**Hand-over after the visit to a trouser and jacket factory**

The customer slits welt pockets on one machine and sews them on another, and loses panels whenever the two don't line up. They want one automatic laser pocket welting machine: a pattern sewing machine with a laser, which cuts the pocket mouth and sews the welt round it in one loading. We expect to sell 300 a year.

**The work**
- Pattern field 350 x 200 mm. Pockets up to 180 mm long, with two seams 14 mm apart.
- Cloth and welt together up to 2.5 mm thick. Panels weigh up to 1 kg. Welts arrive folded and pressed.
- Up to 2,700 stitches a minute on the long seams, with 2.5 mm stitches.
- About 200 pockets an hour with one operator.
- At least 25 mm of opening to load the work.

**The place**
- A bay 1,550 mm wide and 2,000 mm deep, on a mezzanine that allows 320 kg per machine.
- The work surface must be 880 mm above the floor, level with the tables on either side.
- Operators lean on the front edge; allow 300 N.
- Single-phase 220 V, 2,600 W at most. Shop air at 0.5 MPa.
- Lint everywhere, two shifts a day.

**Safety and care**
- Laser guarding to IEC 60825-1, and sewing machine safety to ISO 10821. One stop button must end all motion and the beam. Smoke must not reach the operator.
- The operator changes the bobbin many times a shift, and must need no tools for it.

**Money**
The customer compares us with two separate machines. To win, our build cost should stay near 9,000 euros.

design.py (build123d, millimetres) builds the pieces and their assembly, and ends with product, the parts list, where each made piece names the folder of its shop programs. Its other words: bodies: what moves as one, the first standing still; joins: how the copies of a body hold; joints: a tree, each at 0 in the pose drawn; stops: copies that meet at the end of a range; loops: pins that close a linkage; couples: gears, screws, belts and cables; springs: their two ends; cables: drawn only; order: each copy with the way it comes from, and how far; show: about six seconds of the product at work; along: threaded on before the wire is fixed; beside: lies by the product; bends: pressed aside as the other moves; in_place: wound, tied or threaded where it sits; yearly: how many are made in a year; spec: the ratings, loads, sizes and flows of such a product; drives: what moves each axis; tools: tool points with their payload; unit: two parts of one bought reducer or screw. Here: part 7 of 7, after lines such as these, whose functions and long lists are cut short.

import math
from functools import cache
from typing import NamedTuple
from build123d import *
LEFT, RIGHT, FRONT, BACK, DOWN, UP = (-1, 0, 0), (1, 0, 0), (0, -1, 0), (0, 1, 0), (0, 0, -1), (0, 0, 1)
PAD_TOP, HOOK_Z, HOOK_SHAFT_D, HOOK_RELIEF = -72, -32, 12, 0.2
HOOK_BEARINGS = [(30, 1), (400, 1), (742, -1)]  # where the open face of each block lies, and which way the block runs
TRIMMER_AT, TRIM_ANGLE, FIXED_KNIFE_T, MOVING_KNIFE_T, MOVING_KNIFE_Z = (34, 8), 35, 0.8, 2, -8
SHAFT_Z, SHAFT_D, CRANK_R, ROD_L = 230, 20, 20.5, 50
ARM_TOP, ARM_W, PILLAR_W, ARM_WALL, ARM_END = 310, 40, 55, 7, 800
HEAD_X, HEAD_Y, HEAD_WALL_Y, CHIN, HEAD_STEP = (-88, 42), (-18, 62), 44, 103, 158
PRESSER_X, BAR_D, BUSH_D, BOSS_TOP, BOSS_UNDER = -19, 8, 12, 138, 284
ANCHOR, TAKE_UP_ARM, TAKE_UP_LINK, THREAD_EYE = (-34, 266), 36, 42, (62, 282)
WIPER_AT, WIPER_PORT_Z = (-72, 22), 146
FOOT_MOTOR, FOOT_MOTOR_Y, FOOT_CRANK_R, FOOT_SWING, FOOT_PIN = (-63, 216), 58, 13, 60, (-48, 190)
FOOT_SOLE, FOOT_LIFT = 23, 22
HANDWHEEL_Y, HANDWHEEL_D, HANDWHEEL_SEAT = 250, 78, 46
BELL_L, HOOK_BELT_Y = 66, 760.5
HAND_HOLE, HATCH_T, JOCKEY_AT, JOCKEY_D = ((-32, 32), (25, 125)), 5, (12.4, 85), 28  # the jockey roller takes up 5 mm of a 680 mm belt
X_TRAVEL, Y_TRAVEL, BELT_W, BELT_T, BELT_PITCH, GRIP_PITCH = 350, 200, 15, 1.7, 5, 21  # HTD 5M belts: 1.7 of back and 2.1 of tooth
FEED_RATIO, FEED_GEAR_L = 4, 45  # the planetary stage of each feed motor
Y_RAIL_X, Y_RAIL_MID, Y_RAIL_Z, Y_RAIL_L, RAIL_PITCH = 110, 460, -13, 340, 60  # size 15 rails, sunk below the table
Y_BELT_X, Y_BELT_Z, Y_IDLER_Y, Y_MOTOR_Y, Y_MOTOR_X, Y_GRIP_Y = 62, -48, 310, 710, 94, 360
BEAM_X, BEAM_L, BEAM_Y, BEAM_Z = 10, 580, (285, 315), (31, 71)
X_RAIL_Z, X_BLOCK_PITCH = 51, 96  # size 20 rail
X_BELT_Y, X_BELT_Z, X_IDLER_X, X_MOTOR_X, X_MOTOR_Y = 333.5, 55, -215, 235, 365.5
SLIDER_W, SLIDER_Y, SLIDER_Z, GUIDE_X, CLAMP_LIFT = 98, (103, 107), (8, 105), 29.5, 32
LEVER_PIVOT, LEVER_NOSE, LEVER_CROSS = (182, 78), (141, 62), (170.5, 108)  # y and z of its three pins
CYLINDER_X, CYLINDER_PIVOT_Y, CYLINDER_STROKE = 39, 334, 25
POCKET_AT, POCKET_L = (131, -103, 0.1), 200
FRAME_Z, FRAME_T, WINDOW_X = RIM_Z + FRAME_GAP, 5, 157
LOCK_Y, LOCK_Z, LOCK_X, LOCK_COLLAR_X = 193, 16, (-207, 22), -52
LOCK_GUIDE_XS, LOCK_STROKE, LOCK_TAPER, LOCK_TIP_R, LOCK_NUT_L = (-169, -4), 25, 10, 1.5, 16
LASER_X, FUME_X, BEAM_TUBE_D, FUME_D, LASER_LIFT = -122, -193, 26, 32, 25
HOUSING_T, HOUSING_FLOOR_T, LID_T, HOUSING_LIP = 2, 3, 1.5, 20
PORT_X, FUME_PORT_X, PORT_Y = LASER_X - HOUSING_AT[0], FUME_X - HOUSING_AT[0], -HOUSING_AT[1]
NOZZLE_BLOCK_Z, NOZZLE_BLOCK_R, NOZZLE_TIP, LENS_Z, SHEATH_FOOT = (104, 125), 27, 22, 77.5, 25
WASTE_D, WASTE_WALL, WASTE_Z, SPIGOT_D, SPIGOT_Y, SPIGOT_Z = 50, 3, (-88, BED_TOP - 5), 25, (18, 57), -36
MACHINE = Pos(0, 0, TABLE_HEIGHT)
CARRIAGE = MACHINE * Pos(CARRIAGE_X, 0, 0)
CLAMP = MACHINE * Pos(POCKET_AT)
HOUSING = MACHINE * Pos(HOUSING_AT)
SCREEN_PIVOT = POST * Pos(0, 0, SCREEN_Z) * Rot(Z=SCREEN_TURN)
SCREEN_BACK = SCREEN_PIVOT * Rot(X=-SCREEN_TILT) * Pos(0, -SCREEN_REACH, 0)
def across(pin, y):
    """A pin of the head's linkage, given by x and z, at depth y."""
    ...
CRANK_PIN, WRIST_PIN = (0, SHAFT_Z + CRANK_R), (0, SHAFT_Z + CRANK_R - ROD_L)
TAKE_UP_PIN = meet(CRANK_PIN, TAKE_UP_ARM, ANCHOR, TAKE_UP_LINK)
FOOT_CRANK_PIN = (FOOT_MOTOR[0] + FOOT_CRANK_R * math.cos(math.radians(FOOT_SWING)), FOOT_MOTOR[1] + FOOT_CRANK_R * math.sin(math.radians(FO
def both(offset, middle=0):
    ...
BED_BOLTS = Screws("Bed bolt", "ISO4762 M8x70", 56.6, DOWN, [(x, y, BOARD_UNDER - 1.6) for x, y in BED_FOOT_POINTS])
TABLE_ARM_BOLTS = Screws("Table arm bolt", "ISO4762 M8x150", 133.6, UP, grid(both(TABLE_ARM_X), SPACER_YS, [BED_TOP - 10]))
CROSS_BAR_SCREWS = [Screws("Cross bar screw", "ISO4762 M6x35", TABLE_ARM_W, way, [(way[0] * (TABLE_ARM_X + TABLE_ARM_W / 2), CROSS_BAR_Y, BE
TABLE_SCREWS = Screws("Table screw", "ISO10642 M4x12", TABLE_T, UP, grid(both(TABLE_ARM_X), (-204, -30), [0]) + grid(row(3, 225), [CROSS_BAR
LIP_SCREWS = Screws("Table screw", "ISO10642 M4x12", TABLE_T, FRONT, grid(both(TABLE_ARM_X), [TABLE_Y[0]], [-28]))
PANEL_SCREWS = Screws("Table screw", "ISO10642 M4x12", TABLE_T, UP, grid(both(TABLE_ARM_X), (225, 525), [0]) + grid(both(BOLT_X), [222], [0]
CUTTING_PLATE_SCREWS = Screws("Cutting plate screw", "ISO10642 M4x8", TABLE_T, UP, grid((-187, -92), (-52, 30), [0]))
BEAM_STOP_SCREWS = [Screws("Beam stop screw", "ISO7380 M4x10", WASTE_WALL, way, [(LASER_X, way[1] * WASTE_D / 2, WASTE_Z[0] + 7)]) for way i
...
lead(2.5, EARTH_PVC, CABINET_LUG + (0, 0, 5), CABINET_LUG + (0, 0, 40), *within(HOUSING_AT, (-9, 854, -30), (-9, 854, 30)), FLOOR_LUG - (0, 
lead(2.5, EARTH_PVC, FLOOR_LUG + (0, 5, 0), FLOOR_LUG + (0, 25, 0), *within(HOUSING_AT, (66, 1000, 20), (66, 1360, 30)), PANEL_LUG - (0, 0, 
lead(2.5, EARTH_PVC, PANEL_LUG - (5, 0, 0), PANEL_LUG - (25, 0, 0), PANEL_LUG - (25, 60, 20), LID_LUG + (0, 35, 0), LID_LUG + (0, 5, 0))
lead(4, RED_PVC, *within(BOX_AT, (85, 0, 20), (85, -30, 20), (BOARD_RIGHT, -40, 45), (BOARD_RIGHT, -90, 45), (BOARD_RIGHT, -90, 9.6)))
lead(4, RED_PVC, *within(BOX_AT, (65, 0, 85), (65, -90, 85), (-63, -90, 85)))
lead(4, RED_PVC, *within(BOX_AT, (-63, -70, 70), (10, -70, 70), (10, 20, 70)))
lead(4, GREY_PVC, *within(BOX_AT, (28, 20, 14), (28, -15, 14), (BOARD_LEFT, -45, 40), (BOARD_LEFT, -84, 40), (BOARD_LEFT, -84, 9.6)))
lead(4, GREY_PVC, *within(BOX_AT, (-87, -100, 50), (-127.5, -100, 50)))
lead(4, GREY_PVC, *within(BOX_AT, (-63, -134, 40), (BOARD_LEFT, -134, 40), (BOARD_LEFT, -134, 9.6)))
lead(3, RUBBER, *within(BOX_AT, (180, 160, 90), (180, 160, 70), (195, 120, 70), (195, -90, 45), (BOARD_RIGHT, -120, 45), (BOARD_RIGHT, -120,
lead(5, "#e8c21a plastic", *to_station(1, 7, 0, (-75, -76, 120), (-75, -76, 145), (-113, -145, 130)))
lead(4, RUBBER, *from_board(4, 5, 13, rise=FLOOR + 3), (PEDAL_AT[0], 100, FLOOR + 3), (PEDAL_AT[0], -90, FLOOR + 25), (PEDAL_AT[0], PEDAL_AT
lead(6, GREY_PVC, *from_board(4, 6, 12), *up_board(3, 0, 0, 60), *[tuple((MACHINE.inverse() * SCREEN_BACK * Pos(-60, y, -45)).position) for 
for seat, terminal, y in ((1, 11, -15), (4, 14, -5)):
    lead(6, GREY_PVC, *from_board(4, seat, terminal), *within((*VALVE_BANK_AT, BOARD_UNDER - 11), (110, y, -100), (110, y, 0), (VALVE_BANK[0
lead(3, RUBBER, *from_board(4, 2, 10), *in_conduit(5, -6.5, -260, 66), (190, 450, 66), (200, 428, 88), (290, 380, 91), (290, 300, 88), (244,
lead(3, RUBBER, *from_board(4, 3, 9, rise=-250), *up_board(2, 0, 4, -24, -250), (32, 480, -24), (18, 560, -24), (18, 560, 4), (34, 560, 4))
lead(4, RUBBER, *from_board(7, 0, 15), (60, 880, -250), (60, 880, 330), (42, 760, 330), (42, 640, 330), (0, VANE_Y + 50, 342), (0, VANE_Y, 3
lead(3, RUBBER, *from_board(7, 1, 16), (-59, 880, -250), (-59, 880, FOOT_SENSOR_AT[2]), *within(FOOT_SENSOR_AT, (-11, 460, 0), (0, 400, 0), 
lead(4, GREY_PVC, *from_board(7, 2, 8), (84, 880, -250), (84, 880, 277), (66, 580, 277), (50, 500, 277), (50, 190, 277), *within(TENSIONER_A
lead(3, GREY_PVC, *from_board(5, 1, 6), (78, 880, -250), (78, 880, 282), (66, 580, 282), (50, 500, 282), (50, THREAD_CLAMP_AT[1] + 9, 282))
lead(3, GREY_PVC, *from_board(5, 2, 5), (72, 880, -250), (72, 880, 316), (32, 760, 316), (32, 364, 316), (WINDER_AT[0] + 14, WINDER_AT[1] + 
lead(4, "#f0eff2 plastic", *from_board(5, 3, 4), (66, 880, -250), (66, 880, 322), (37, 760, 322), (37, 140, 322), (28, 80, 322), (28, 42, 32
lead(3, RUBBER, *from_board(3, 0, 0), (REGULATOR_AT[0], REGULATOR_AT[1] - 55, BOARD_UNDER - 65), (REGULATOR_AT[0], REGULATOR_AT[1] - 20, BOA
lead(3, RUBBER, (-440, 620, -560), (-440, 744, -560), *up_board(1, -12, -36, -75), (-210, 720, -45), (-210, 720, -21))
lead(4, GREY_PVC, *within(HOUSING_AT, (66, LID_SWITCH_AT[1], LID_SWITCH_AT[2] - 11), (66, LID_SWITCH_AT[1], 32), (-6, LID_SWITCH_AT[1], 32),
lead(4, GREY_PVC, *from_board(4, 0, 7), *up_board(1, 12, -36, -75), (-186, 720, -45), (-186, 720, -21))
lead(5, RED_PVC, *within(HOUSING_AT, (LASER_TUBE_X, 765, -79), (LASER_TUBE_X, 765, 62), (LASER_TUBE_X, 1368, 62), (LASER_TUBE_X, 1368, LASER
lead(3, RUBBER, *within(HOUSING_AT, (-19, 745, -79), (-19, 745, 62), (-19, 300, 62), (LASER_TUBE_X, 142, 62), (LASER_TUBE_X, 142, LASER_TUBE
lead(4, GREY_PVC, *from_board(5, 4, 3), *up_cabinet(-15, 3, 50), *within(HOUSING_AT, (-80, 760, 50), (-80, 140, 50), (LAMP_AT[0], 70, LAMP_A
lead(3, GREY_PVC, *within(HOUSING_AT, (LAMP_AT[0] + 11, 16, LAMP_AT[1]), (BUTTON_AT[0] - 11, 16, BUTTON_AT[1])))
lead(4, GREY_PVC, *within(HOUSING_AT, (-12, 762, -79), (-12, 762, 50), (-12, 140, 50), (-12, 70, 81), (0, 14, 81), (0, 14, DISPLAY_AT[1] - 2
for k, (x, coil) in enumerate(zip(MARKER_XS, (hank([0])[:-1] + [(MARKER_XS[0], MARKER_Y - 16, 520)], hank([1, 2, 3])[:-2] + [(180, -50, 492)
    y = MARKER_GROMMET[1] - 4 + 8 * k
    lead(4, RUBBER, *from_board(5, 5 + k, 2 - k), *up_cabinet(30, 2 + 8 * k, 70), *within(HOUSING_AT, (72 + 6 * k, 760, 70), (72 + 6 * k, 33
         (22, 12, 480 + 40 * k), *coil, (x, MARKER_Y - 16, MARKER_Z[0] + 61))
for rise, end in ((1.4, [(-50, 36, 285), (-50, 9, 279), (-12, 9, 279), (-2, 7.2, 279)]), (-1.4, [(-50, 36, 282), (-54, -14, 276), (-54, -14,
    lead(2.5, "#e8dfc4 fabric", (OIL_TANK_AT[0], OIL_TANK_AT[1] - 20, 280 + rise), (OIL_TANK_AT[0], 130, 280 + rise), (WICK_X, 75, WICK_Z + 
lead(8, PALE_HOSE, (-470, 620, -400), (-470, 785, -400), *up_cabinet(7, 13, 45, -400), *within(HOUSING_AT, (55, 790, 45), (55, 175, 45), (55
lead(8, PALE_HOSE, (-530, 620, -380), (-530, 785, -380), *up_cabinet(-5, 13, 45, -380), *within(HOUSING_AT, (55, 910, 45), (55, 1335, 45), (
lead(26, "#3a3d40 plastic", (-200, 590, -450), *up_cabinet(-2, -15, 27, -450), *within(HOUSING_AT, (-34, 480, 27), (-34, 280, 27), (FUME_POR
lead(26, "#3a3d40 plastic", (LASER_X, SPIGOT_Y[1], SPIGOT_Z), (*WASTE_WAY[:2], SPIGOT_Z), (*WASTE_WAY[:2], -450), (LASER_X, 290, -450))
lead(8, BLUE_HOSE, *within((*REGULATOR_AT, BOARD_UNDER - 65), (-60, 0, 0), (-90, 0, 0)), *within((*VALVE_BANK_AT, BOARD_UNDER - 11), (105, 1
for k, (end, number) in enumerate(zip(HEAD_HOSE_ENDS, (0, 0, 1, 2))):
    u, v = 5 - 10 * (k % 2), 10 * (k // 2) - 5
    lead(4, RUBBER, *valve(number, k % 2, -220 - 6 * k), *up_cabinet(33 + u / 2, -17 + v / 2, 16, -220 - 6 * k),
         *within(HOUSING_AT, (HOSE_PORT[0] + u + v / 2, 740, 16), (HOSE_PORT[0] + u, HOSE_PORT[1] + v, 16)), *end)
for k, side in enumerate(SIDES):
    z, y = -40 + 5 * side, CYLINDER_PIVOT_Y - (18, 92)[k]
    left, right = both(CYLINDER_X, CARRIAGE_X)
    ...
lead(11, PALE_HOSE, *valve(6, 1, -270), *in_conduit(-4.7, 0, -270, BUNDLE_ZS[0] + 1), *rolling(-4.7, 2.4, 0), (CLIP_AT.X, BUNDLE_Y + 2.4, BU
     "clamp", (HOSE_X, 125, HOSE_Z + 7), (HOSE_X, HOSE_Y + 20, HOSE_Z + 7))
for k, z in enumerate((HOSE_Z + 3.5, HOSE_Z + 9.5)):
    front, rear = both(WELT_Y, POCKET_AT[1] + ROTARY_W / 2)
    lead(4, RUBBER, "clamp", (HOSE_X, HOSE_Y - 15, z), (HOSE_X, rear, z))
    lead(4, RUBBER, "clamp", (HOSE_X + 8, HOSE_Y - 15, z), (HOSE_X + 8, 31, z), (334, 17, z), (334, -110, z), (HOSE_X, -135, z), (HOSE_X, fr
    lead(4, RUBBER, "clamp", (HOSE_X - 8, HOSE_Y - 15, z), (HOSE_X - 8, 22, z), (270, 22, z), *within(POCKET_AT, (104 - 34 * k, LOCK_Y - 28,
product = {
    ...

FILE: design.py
    "joints": [
        slide("y feed", "frame", point(MACHINE, 0, Y_GRIP_Y, 10), BACK, [0, Y_TRAVEL], "y carriage"),
        slide("x feed", "y carriage", point(CARRIAGE, 0, BEAM_Y[0] - 10, X_RAIL_Z), RIGHT, [-X_TRAVEL, 0], "x carriage"),
        hinge("y pulley", "frame", point(MACHINE, Y_BELT_X, Y_MOTOR_Y, Y_BELT_Z), LEFT),
        hinge("y idler", "frame", point(MACHINE, Y_BELT_X, Y_IDLER_Y, Y_BELT_Z), LEFT),
        hinge("x pulley", "y carriage", point(MACHINE, X_MOTOR_X, X_BELT_Y, X_BELT_Z), BACK),
        hinge("x idler", "y carriage", point(MACHINE, X_IDLER_X, X_BELT_Y, X_BELT_Z), BACK),
        hinge("y rotor", "frame", point(place("Feed rotor", 1), 0, 0, ROTOR_L / 2), LEFT),
        hinge("x rotor", "y carriage", point(place("Feed rotor", 2), 0, 0, ROTOR_L / 2), BACK),
        slide("clamp lift", "x carriage", point(CARRIAGE, 0, SLIDER_Y[1] + 4, 84), UP, [0, CLAMP_LIFT], "clamp", after={"lock": LOCK_STROKE}),
        hinge("lever", "x carriage", point(CARRIAGE, 0, *LEVER_PIVOT), RIGHT),
        *[hinge(f"{side} cylinder", "x carriage", point(CARRIAGE, x, CYLINDER_PIVOT_Y, LEVER_CROSS[1]), RIGHT) for side, x in zip(("left", "right"), both(CYLINDER_X))],
        *[slide(f"{side} piston", f"{side} cylinder", point(CARRIAGE, x, CYLINDER_PIVOT_Y - 80, LEVER_CROSS[1]), BACK) for side, x in zip(("left", "right"), both(CYLINDER_X))],
        hinge("front welt", "clamp", point(WELT_HINGES[0], 0, 0, 0), RIGHT, [0, 90]),
        hinge("rear welt", "clamp", point(WELT_HINGES[1], 0, 0, 0), LEFT, [0, 90]),
        slide("lock", "clamp", point(CLAMP, LOCK_X[1], LOCK_Y, LOCK_Z), RIGHT, [0, LOCK_STROKE]),
        # The controller runs needle and foot only while the slot of the clamp lies under them
        hinge("main shaft", "frame", point(MACHINE, 0, HEAD_WALL_Y, SHAFT_Z), BACK, after=OVER_POCKET | {"inner foot": -FOOT_LIFT}),
        hinge("handwheel", "frame", point(MACHINE, ARM_W, HANDWHEEL_Y, SHAFT_Z), RIGHT),
        hinge("hook shaft", "frame", point(MACHINE, 0, HOOK_BEARINGS[0][0], HOOK_Z), BACK),
        hinge("jockey", "frame", point(MACHINE, across(JOCKEY_AT, HOOK_BELT_Y)), BACK),
        hinge("needle rod", "main shaft", point(MACHINE, across(CRANK_PIN, 15)), BACK),
        slide("needle bar", "frame", point(MACHINE, 0, 0, 120), UP),
        hinge("take-up", "main shaft", point(MACHINE, across(CRANK_PIN, 23)), BACK),
        hinge("take-up link", "frame", point(MACHINE, across(ANCHOR, 16)), BACK),
        slide("inner foot", "frame", point(MACHINE, PRESSER_X, 0, 120), UP, [-FOOT_LIFT, 0], "presser bar", after=OVER_POCKET),
        hinge("foot crank", "frame", point(MACHINE, across(FOOT_MOTOR, 50)), BACK),
        hinge("foot link", "foot crank", point(MACHINE, across(FOOT_CRANK_PIN, 30)), BACK),
        hinge("trimmer", "frame", point(MACHINE, *TRIMMER_AT, -10), UP, [0, TRIM_ANGLE]),
        slide("laser lift", "frame", point(MACHINE, LIFT_CYLINDER_AT), UP, [0, LASER_LIFT], "laser head"),
    ],
    "loops": [
        {"between": ["needle rod", "needle bar"], "at": point(MACHINE, across(WRIST_PIN, 15)), "axis": list(BACK)},
        {"between": ["take-up link", "take-up"], "at": point(MACHINE, across(TAKE_UP_PIN, 16)), "axis": list(BACK)},
        {"between": ["foot link", "presser bar"], "at": point(MACHINE, across(FOOT_PIN, 30)), "axis": list(BACK)},
        {"between": ["clamp", "lever"], "type": "slot", "along": list(BACK), "at": point(CARRIAGE, 0, *LEVER_NOSE), "axis": list(RIGHT)},
        *[{"between": [f"{side} piston", "lever"], "at": point(CARRIAGE, x, *LEVER_CROSS), "axis": list(RIGHT)} for side, x in zip(("left", "right"), both(CYLINDER_X))],
    ],
    "couples": [
        {"follows": "hook shaft", "drive": "main shaft", "between": ["Lower pulley-1", "Upper pulley-1"], "belt": "Hook belt-1"},
        {"follows": "jockey", "drive": "main shaft", "between": ["Jockey-1", "Upper pulley-1"], "belt": "Hook belt-1", "crossed": True},  # it runs on the back of the belt
        {"follows": "handwheel", "drive": "main shaft", "ratio": -1, "between": ["Side mitre gear-1", "Mitre gear-1"]},
        # Each feed motor turns its pulley, whose belt is clamped to the carriage by a pressure plate; here the pulley follows that plate, 100 mm a turn
        {"follows": "y pulley", "drive": "y feed", "ratio": 3.6, "between": ["Feed pulley-1", "Pressure plate-1"], "belt": "Y belt-1"},
        {"follows": "y idler", "drive": "y pulley", "between": ["Y idler-1", "Feed pulley-1"], "belt": "Y belt-1"},
        {"follows": "x pulley", "drive": "x feed", "ratio": 3.6, "between": ["Feed pulley-2", "Pressure plate-2"], "belt": "X belt-1"},
        {"follows": "x idler", "drive": "x pulley", "between": ["X idler-1", "Feed pulley-2"], "belt": "X belt-1"},
        {"follows": "y rotor", "drive": "y pulley", "ratio": FEED_RATIO, "between": ["Feed rotor-1", "Y motor shaft-1"], "unit": True},
        {"follows": "x rotor", "drive": "x pulley", "ratio": FEED_RATIO, "between": ["Feed rotor-2", "X motor shaft-1"], "unit": True},
    ],
    "stops": [{"joint": joint, "at": value, "between": between} for joint, value, *between in (
        ("y feed", 0, "Y block-1", "Rail stop-1"), ("y feed", Y_TRAVEL, "Y block-2", "Rail stop-2"),
        ("x feed", 0, "X block-2", "Rail stop-6"), ("x feed", -X_TRAVEL, "X block-1", "Rail stop-5"),
        ("clamp lift", 0, "Grip strip-1", "Facing-1"), ("clamp lift", CLAMP_LIFT, "Lug-1", "Lift plate-1"),
        ("lock", 0, "Lock piston-1", "Lock cylinder-1"), ("lock", LOCK_STROKE, "Lock piston-1", "Lock cylinder-1"),
        ("laser lift", 0, "Lift piston-1", "Lift cylinder-1"), ("laser lift", LASER_LIFT, "Lift piston-1", "Lift cylinder-1"))],
    "springs": [{"copy": "Presser spring-1", "from": ["presser bar", point(MACHINE, PRESSER_X, 0, FOOT_PIN[1] + 6)], "to": ["frame", point(MACHINE, PRESSER_X, 0, FOOT_PIN[1] + 6 + PRESSER_SPRING[2])]}],
    "bends": [["Fixed knife-1", "Moving knife-1"]],
    # The feed stands while the needle is down. A 2.5 mm stitch asks 1000 N of X at 2700 a minute, and 500 N of Y in the end tacks at 1400
    # Two cylinders side by side lift the clamp; one is named, with the force of both
    "drives": [{"joint": joint, "by": by, "rated": rated, "peak": peak, "speed": speed} for joint, rated, peak, speed, *by in (
        ("y feed", 450, 1350, 500, "Y motor-1", "Feed rotor-1"), ("x feed", 450, 1350, 500, "X motor-1", "Feed rotor-2"),
        ("main shaft", 2.4, 7.2, 16200, "Main motor-1", "Main motor shaft-1"), ("inner foot", 40, 46, 600, "Foot motor-1", "Foot motor shaft-1"),
        ("clamp lift", 190, 225, 150, "Clamp cylinder-1", "Clamp piston-1"), ("lock", 33, 39, 100, "Lock cylinder-1", "Lock piston-1"),
        ("front welt", 0.45, 0.5, 300, "Rotary cylinder-1", "Rotary shaft-1"), ("rear welt", 0.45, 0.5, 300, "Rotary cylinder-2", "Rotary shaft-2"),
        ("laser lift", 42, 56, 100, "Lift cylinder-1", "Lift piston-1"), ("trimmer", 0.6, 0.7, 900, "Trimmer cylinder-1", "Trimmer shaft-1"))],
    "tools": [{"on": "Clamp frame-1", "at": point(CLAMP, 0, 0, FRAME_Z), "payload_kg": 1}],
    "cables": CABLES,
    "beside": ["Pedal-1", "Mains plug-1"],
    "order": [
        # Stand
        group("shelf", *with_inserts("Shelf")),
        put("Foot rail-1"), put("Leg-1, Leg-2"), put("Cross tube-1, Cross tube-2", RIGHT), put("Leg-3, Leg-4", RIGHT), put("Foot rail-2", DOWN), put("Castor sleeve", UP, 50), put("@shelf"), put("Top rail"), put("Cross tube-3, Cross tube-4"),
        put("End cap-1, End cap-2, End cap-3, End cap-4", FRONT, 30), put("End cap-5, End cap-6, End cap-7, End cap-8", BACK, 30), put("Castor", DOWN), put("Castor nut", UP, 30),
        # Controls
        group("control box", *with_inserts("Box chassis"), put("Standoff", DOWN, 20), put("Earth lug-1, Earth lug-2", FRONT, 20), put(of_set(STUDS["Box chassis"][1]), FRONT, 20), put("Fan", FRONT, 40), *drive(FAN_SCREWS), put(numbered("Gland", *range(1, 9)), BACK, 30),
              put(numbered("Gland nut", 6, 7, 8), path=[[0, -14, 0], [0, 0, 10], [0, -60, 0], [0, 0, 220]]), put(numbered("Gland nut", 1, 2, 3, 4, 5), path=[[0, -14, 0], [0, 0, 100]]), put("Gland-9", FRONT, 30), put("Gland nut-9", BACK, 30),
              put(", ".join(BOX_UNITS), UP, 220), put(of_set(STUDS["Box chassis"][0]), UP, 20), put("Motion board", UP, 220), *drive(MOTION_BOARD_SCREWS)),
        put("@control box", FRONT, 500), *drive(BOX_SCREWS), put("Box hood", UP, 210), *drive(*HOOD_SCREWS), put(", ".join(SHELF_UNITS), FRONT, 500), *drive(SHELF_SCREWS),
        put("Table board"), put("Board screw", DOWN), put("Long band-1", FRONT), put("Long band-2", BACK), put("Short band-1", LEFT), put("Short band-2", RIGHT),
        put("Regulator", DOWN), *drive(REGULATOR_SCREWS), put("Valve bank", DOWN), *drive(VALVE_SCREWS),
        *[group(f"cable arm {k}", put(f"Cable arm-{k}"), put(f"Conduit clip-{k}", way, 20), *drive(CONDUIT_CLIP_SCREWS[k - 1])) for k, way in ((1, FRONT), (2, BACK))],
        put("@cable arm 2"), *drive(CABLE_ARM_SCREWS[1]),
        # Bed
        *[group(f"hook bearing {k}", put(f"Bearing block-{k}"), put(f"Hook bearing outer-{k}, Hook bearing inner-{k}", (0, -way, 0), 20)) for k, (_, way) in enumerate(HOOK_BEARINGS, 1)],
        group("hook shaft", put("Hook shaft"), put("@hook bearing 2", FRONT, 420), put("@hook bearing 1", FRONT, 50), put("@hook bearing 3", BACK, 60), put("Lower pulley", BACK, 40), *drive(LOWER_PULLEY_SCREWS),
              put("Hook, Hook basket", FRONT, 30), *drive(HOOK_SCREWS), put("Bobbin", FRONT, 30), put("Bobbin case", FRONT, 30)),
        group("y drive", put("Y motor, Feed rotor-1, Y motor shaft"), put("Feed pulley-1", LEFT, 40), *drive(Y_PULLEY_SCREWS)),
        group("trimmer", put("Trimmer cylinder, Trimmer shaft"), put("Moving knife", UP, 20), *drive(KNIFE_SCREWS)),
        group("needle plate", put("Needle plate"), put("Needle guide", UP, 20), put("Hook finger, Fixed knife", DOWN, 20), *drive(FINGER_SCREWS, BLADE_SCREWS), put("Knife nut", DOWN, 20), *drive(KNIFE_PRESSURE_SCREWS)),
        group("bed", put("Bed"), put("Y idler stud, Y idler", path=[[-26, 0, 0], [0, 0, 90]]), put("Idler nut-1", RIGHT, 30), put("@y drive", RIGHT, 70), *drive(Y_MOTOR_SCREWS), laid("Y belt"),
              put("@hook shaft", UP, 100), *drive(BLOCK_SCREWS), put("@trimmer", UP, 90), *drive(TRIMMER_SCREWS), put("@needle plate"), *drive(NEEDLE_PLATE_SCREWS), put("Arm dowel, Diamond pin", UP, 30)),
        put("Bed pad"), put("@bed", UP, 100), put("Bed washer", DOWN, 20), *drive(BED_BOLTS),
        group("hook cover", put("Hook cover"), put("Cover magnet", DOWN, 20), put("Cover knob", FRONT, 20), *drive(KNOB_SCREWS)), put("@hook cover", FRONT),
        put("Pressure plate-1", path=[[0, 0, -3], [-34, 0, 0], [0, 0, 80]]), put("Y grip block"), *drive(Y_GRIP_SCREWS), put("Bed cover"), *drive(BED_COVER_SCREWS), put("Home sensor-1"), *drive(Y_SENSOR_SCREWS),
        # Y carriage
        *[group(f"y guide {k}", put(f"Y rail-{k}"), put(f"Y block-{2 * k}", BACK, 270), put(f"Y block-{2 * k - 1}", FRONT, 70)) for k in (1, 2)],
        put("@y guide 1"), put("@y guide 2"), put(numbered("Y rail screw", 2, 4, 5, 6, 8, 10, 11, 12), UP, 30),
        put(numbered("Y rail screw", 1, 3, 7, 9), UP, 30, aside={runner: [0, RAIL_PITCH, 0] for runner in every("Y block")}), put("Rail stop-1, Rail stop-2, Rail stop-3, Rail stop-4", UP, 30), *drive(Y_STOP_SCREWS),
        group("y plate", put("Y plate"), put("Home flag-1", DOWN, 20), *drive(Y_FLAG_SCREWS)),
        put("@y plate"), *drive(Y_BLOCK_SCREWS, Y_NECK_SCREWS), put("@cable arm 1"), put("Bundle clip-1", UP, 20), *drive(CABLE_ARM_SCREWS[0], BUNDLE_CLIP_SCREWS[0]),
        group("x drive", put("X motor, Feed rotor-2, X motor shaft"), put("Feed pulley-2", FRONT, 40), *drive(X_PULLEY_SCREWS)),
        group("beam", put("Beam"), put("X rail", FRONT), *drive(X_RAIL_SCREWS), put("X block-2", LEFT, 560), put("X block-1", LEFT, 470), put("Rail stop-5, Rail stop-6", FRONT, 20), *drive(X_STOP_SCREWS),
              put("X motor bracket", BACK), *drive(X_BRACKET_SCREWS), put("@x drive", BACK), *drive(X_MOTOR_SCREWS), put("Idler plate", BACK), *drive(IDLER_PLATE_SCREWS), put("X idler stud, X idler", BACK, 30), laid("X belt"), put("Home sensor-2"), *drive(X_SENSOR_SCREWS),
              put("Belt floor", DOWN, 20), *drive(BELT_FLOOR_SCREWS), put("Earth lug-3", RIGHT, 20), *drive(BRACKET_EARTH_SCREWS)),
        put("@beam"), *drive(BEAM_SCREWS), put("Pressure plate-2", path=[[0, 0, -3], [-50, 0, 0], [0, 40, 0], [0, 0, 80]]), put("X grip block"), *drive(X_GRIP_SCREWS), put("Guard spacer", UP, 20), put("Belt guard"), *drive(BELT_GUARD_SCREWS),
        # Tables
        put("Post-1, Post-2, Post-3, Post-4"), put("Post washer", path=FROM_BELOW), put("Post bolt", path=FROM_BELOW), put("Arm spacer"), put("Table arm"), *drive(TABLE_ARM_BOLTS), put("Table arm washer", path=FROM_BELOW), put("Table arm nut", path=FROM_BELOW),
        put("Cross bar"), *drive(*CROSS_BAR_SCREWS), put("Station bracket", DOWN), *drive(STATION_BRACKET_SCREWS), put("Switch box, Main switch", FRONT), put("Stop box, Stop button, Key switch", FRONT), *drive(STOP_BOX_SCREWS),
        group("cutting plate", put("Cutting plate"), put("Waste pipe", DOWN), put("Waste spigot", BACK, 30), put("Beam stop", DOWN), *drive(*BEAM_STOP_SCREWS)),

        put("Work table"), *drive(TABLE_SCREWS, LIP_SCREWS), put("@cutting plate", DOWN), *drive(CUTTING_PLATE_SCREWS), put("Right panel", RIGHT, 560), put("Left panel", LEFT, 560), *drive(PANEL_SCREWS),
        # Clamp arm and clamp
        group("lever", put("Lever-1"), put("Lever pivot, Lever nose pin, Cylinder pin-1", RIGHT, 70), put("Lug", RIGHT, 30), put("Lever-2", RIGHT, 60)),
        *[group(f"cheek {k}", put(f"Cheek-{k}"), put(f"Lever bush-{k}", way, 20)) for k, way in ((1, LEFT), (2, RIGHT))],
        group("clamp arm", put("@cheek 1"), put("Cylinder pin-2", RIGHT), put("@lever", RIGHT), put("@cheek 2", RIGHT), put("Carriage plate", DOWN), *drive(CHEEK_SCREWS),
              put("Base plate", DOWN), *drive(BASE_SCREWS), put("Home flag-2", DOWN, 20), *drive(X_FLAG_SCREWS)),
        group("lower plate", *with_inserts("Lower plate"), put("Facing", DOWN), put("Keeper"), put(of_set(STUDS["Lower plate"][1]), UP, 20)),
        group("arm cover", put("Arm cover"), put("Hose clip, Bundle clip-2", DOWN, 20), *drive(HOSE_CLIP_SCREWS, BUNDLE_CLIP_SCREWS[1])),
        put("@clamp arm", path=[[0, -3, 0], [0, 0, 110]]), *drive(X_BLOCK_SCREWS, *GRIP_BLOCK_SCREWS), put("Clamp cylinder-1, Clamp piston-1", LEFT, 30), put("Clamp cylinder-2, Clamp piston-2", RIGHT, 30), put("Pin clip", UP, 20),
        put("@lower plate", FRONT), put(of_set(STUDS["Lower plate"][0]), UP, 20), put("@arm cover"), *drive(ARM_COVER_SCREWS),
        group("lift plate", put("Lift plate"), put("Guide block", FRONT), *drive(GUIDE_SCREWS)),
        put("@lift plate", FRONT), *drive(LIFT_PLATE_SCREWS, LIFT_PLATE_LOW_SCREWS),
        group("bag plate", put("Bag plate"), put("Grip strip", DOWN)),
        *[group(f"welt plate {k}", put(f"Welt blade-{k}"), put(f"Welt clip-{2 * k - 1}, Welt clip-{2 * k}"), put(f"Blade pad-{k}, Welt bar-{k}", DOWN), *drive(CLIP_SCREWS[k - 1]), put(f"Welt pin-{k}", LEFT), put(f"Welt drive pin-{k}", RIGHT), *drive(WELT_SET_SCREWS[k - 1]),
                put(f"Pivot block-{k}", LEFT), put(f"Pivot block-{k + 2}", RIGHT), put(f"Rotary cylinder-{k}, Rotary shaft-{k}", RIGHT)) for k in (1, 2)],
        group("lock", put("Lock cylinder, Lock piston"), put("Coupling nut", LEFT, 20), put("Lock rod", LEFT), put("Lock guide-2", LEFT, 220), put("Lock collar", LEFT, 180), *drive(LOCK_COLLAR_SCREWS), put("Lock guide-1", LEFT)),
        group("clamp", put("Clamp frame"), put("Hanger"), *drive(FRAME_SCREWS), put("@bag plate"), *drive(BAG_PLATE_SCREWS), put("@welt plate 1"), put("@welt plate 2"), put("Hose block"), *drive(ROTARY_SCREWS, HOSE_BLOCK_SCREWS)),
        put("@clamp", path=[[0, 0, 2], [0, -400, 0]]), put("Guide rail", UP, 100), put("Slider", FRONT, 20), *drive(SLIDER_SCREWS, LUG_SCREWS, HANGER_SCREWS), put("@lock", path=[[0, -3, 0], [LOCK_STROKE, 0, 0], [0, -10, 0], [0, 0, 80]]), *drive(PIVOT_SCREWS, LOCK_CYLINDER_SCREWS),
        # Arm and head
        group("main shaft", put("Main shaft"), put("Main bearing outer-1, Main bearing inner-1", FRONT, 40), put("Crank", FRONT, 30), *drive(CRANK_SCREWS)),
        group("take-up", put("Take-up lever"), put("Needle bearing-2", FRONT, 20), put("Take-up link", FRONT, 20), put("Pivot screw-2", FRONT, 20)),
        group("needle rod", put("Needle rod"), put("Needle bearing-1, Wrist bearing", FRONT, 20)),
        group("middle bearing", put("Bearing hanger"), put("Middle bearing outer, Middle bearing inner", FRONT, 30), put("Bearing plate"), *drive(BEARING_HANGER_SCREWS)),
        group("guide bracket", put("Guide bracket"), put("Foot link", BACK, 20), put("Pivot screw-4", BACK, 20)),
        group("adjuster", put("Presser adjuster"), put("Adjuster nut", DOWN, 50)),
        # A mandrel from the rear holds gear and pulley in line, and is pushed out by the main shaft
        group("arm", put("Arm"), put("Handwheel bush", RIGHT, 30), put("Side mitre gear", path=[[-24, 0, 0], [0, 0, 120]]), put("Handwheel shaft", RIGHT), *drive(SIDE_MITRE_SCREWS),
              put("Mitre gear", path=[[0, 30, 0], [0, 0, 120]]), put("Upper pulley", DOWN, 300), put("@middle bearing", UP, 130), put("@main shaft", FRONT, 880), *drive(MITRE_SCREWS, UPPER_PULLEY_SCREWS), put("Handwheel", RIGHT, 40), put("Handwheel pin", UP, 40),
              put("Foot sensor", BACK, 40), put("Foot motor, Foot motor shaft", path=[[0, 30, 0], [-60, 0, 0]]), *drive(FOOT_MOTOR_SCREWS), put("Foot crank", FRONT), *drive(FOOT_CRANK_SCREWS),
              put("@take-up", path=[[0, 0, -44], [-32, 0, 0], [0, -70, 0]]), put("Pivot screw-1", FRONT, 50), put("@needle rod", FRONT, 50), put("Crank pin", FRONT, 70), put("Needle clamp", FRONT, 50),
              put("@guide bracket", FRONT, 70), put("Pivot screw-3", FRONT, 60), put("Guide pin", DOWN, 110), put("Bar bush-1, Bar bush-2", DOWN, 50), put("Bar bush-3", UP, 60),
              put("Needle bar", UP, 270), *drive(NEEDLE_CLAMP_SCREWS), put("Presser spring", FRONT, 40), put("@adjuster", UP, 50), put("Presser bar", UP, 310), *drive(BRACKET_SCREWS),
              put("Needle bar guide", DOWN, 20), put("Presser foot", DOWN, 40), *drive(FOOT_SCREWS), put("Needle", DOWN, 60), *drive(NEEDLE_SCREWS), put("Take-up guard, Thread wire, Tensioner, Thread clamp, Thread guide", RIGHT, 30)),
        # The slack hook belt goes in over the end of the main shaft, through the empty seat of the rear bearing, and is led onto the lower pulley through the hand hole
        put("@arm", UP, 120), *drive(ARM_BOLTS), laid("Hook belt"), put("Main bearing outer-2, Main bearing inner-2", BACK, 60), *drive(BEARING_PLATE_SCREWS), put("Vane screw", UP, 90), put("Needle sensor"), put("Thin nut-1", UP, 20),
        group("belt hatch", put("Belt hatch"), put("Jockey stud, Jockey", FRONT, 30), put("Idler nut-2", BACK, 30)), put("@belt hatch", BACK), *drive(HATCH_SCREWS),
        put("Key", UP, 20), put("Motor bell", BACK), put("Coupling", BACK, 80), put("Main motor, Main motor shaft", BACK), *drive(MAIN_MOTOR_SCREWS), put("Face cover", FRONT), *drive(FACE_SCREWS, CHIN_SCREWS), put("Plug", FRONT, 20),
        group("top cover", put("Top cover"), put("Winder, Thread post", UP, 20), put("Top cover nut", DOWN, 20), put("Thread bar", RIGHT), put("Oil tank", DOWN, 20), put("Thin nut-2", UP, 20)),
        put("@top cover"), *drive(TOP_COVER_SCREWS), put("Motor cover", BACK, 220), *drive(*MOTOR_COVER_SCREWS),
        group("lamp", put("Lamp"), put("Lamp magnet", DOWN, 20)), put("@lamp"),
        group("wiper", put("Wiper block"), put("Wiper jet", DOWN, 20), put("Air fitting-2", BACK, 20)),
        put("@wiper", LEFT), *drive(WIPER_SCREWS), put("Feed cover", UP, 130), *drive(FEED_COVER_SCREWS),
        # Laser
        put("Lift cylinder, Lift piston", LEFT), *drive(LIFT_CYLINDER_SCREWS), put("Laser bracket", LEFT), *drive(LASER_BRACKET_SCREWS),
        group("left side", *with_inserts("Left side")),
        *[group(name.lower(), *with_inserts(name), *earthed(name)) for name in ("Rear panel", "Lid")],
        group("cabinet", *with_inserts("Cabinet"), *earthed("Cabinet"), put("Cabinet grommet", UP, 20), put("Laser supply", path=[[0, 15, 0], [-220, 0, 0]]), put(of_set(STUDS["Cabinet"][0]), BACK, 20)),
        group("right side", *with_inserts("Right side"), put("Grommet", RIGHT, 20), put("Lid switch", LEFT, 40), *drive(LID_SWITCH_SCREWS)),
        put("@cabinet"), *drive(CABINET_SCREWS),
        group("laser head", put("Nozzle block"), put("Beam tube", UP), put("Lens ring", DOWN, 20), put("Lens", DOWN, 20), put("Nozzle", DOWN, 30), put("Air fitting-1", BACK, 20), put("Fume tube", DOWN, 240), put("Sheath", DOWN, 110), *drive(SHEATH_SCREWS, TUBE_SET_SCREWS)),
        put("@laser head", LEFT, 200), *drive(LIFT_PLATE_BOLTS),
        *[group(f"mirror {k}", put(f"Mirror plate-{k}"), put(f"Mirror-{k}, Mirror ring-{k}", -seat.z_axis.direction, 20), put(f"Mirror block-{k}", -seat.z_axis.direction, 30), *drive(MIRROR_SCREWS[k - 1])) for k, seat in enumerate(MIRROR_SEATS, 1)],
        group("mirrors", put("Mirror shelf"), put("@mirror 1"), put("@mirror 2"), *drive(MIRROR_BLOCK_SCREWS)),
        group("housing", *with_inserts("Housing floor"), *earthed("Housing floor"), put("Collar", DOWN), *drive(COLLAR_SCREWS), put("Fume elbow"), *drive(ELBOW_SCREWS), put("Saddle, Post-5, Post-6"), *drive(SADDLE_SCREWS, SHELF_POST_SCREWS),
              put("@right side", RIGHT), *drive(SIDE_SCREWS[1])),
        put("@housing", UP, 100), *drive(HOUSING_SCREWS, CABINET_TOP_SCREWS), put("Riser trim", UP, 20), put("@mirrors", UP, 120), *drive(MIRROR_SHELF_SCREWS),
        group("laser tube", put("Laser tube"), laid("Tube band"), put("Anode boot", BACK, 50)),
        put("@laser tube", UP, 130), put("Saddle cap"), *drive(CAP_SCREWS), put("@left side", LEFT), *drive(SIDE_SCREWS[0]),
        group("front panel", *with_inserts("Front panel"), put("Display, Display glass", FRONT, 40), put("Laser lamp, Test button", FRONT, 40), put("Panel nut", BACK, 30)),
        put("@front panel", FRONT), put("@rear panel", BACK), *drive(*END_SCREWS), put("@lid"), *drive(LID_SCREWS), put("Cabinet door", LEFT), *drive(*DOOR_SCREWS),
        put("Marker arm", RIGHT), *drive(MARKER_ARM_SCREWS), put("Marker swivel", DOWN, 30), put("Marker nut", UP, 20), put("Marker holder", DOWN, 20), put("Marker", DOWN), *drive(MARKER_SCREWS),
        put("Thumb screw", LEFT, 15), put("Lead plug"), {"put": every("Cable tie"), "in_place": "tied"},
        # Touch panel and thread stand
        group("screen post", put("Post foot"), put("Screen post"), put("Tilt boss", SCREEN_PIVOT.x_axis.direction, 40), put("Pole socket", UP, 40)),
        group("touch panel", put("Touch panel, Touch glass"), put("Screen bracket", SCREEN_BACK.y_axis.direction), *drive(SCREEN_SCREWS)),
        put("@screen post"), *drive(POST_FOOT_SCREWS), put("@touch panel", (math.sin(LEAN), -math.cos(LEAN), 0)), *drive(TILT_BOLTS), put("Tilt nut", (-math.cos(LEAN), -math.sin(LEAN), 0), 20),
        put("Pole", UP, 40), *drive(POLE_SET_SCREWS), put("Spool arm, Guide bar", BACK, 20), *drive(SPOOL_ARM_SCREWS, GUIDE_BAR_SCREWS), put("Spool pin", UP, 20), put("Spool nut", DOWN, 20), put("Dish", UP, 150), put("Pedal, Mains plug"),
    ],
    "show": [
        {"move": {"lock": LOCK_STROKE, "laser lift": LASER_LIFT}, "seconds": 0.3},
        {"move": {"clamp lift": CLAMP_LIFT}, "seconds": 0.4},
        {"move": {"front welt": 80, "rear welt": 40}, "seconds": 0.4},
        {"move": {"clamp lift": 0, "front welt": 0, "rear welt": 0}, "seconds": 0.5},
        {"move": {"lock": 0, "x feed": LASER_X - POCKET_AT[0] - 90, "y feed": -POCKET_AT[1]}, "seconds": 0.8},
        {"move": {"laser lift": 0}, "seconds": 0.2},
        {"move": {"x feed": LASER_X - POCKET_AT[0] + 90}, "seconds": 0.9, "steady": True},
        {"move": {"laser lift": LASER_LIFT, "x feed": -POCKET_AT[0] + 80}, "seconds": 0.3},
        {"move": {"inner foot": -FOOT_LIFT + 2}, "seconds": 0.2},
        *seam(-1), *seam(1),
        {"move": {"main shaft": 720 * SEAM_STITCHES}, "seconds": 0.1},
        {"move": {"trimmer": TRIM_ANGLE, "inner foot": 0}, "seconds": 0.2},
        {"move": {"trimmer": 0}, "seconds": 0.1},
        {"move": {"x feed": 0, "y feed": 0}, "seconds": 0.5},
    ],
    "spec": {
        "grams": 245000,
        "volts": 220, "watts": 2600,
        "flows": [  # through the cutting nozzle, the wiper's jet, the fume tube and the waste pipe
            {"of": "air", "bar": 0.5, "in": point(MACHINE, LASER_X, 27, NOZZLE_TIP + 40), "out": point(MACHINE, LASER_X, 0, NOZZLE_TIP + 1), "bore": 1.5},
            {"of": "air", "bar": 5, "in": point(MACHINE, WIPER_AT[0], 42, WIPER_PORT_Z), "out": point(MACHINE, 0.05 * WIPER_KNEE + 0.95 * Vector(WIPER_PATH[-1])), "bore": 1.5},
            {"of": "air", "bar": 0.02, "in": point(MACHINE * Pos(FUME_X, 0, 0), 0.1 * Vector(FUME_PATH[1]) + 0.9 * Vector(FUME_PATH[2])), "out": point(HOUSING, FUME_PORT_X, PORT_Y + 47, HOUSING_FLOOR_T + 24), "bore": 18},
            {"of": "air", "bar": 0.02, "in": point(MACHINE, LASER_X, 0, WASTE_Z[1] - 12), "out": point(MACHINE, LASER_X, SPIGOT_Y[1] - 3, SPIGOT_Z), "bore": 18},
        ],
    },
}
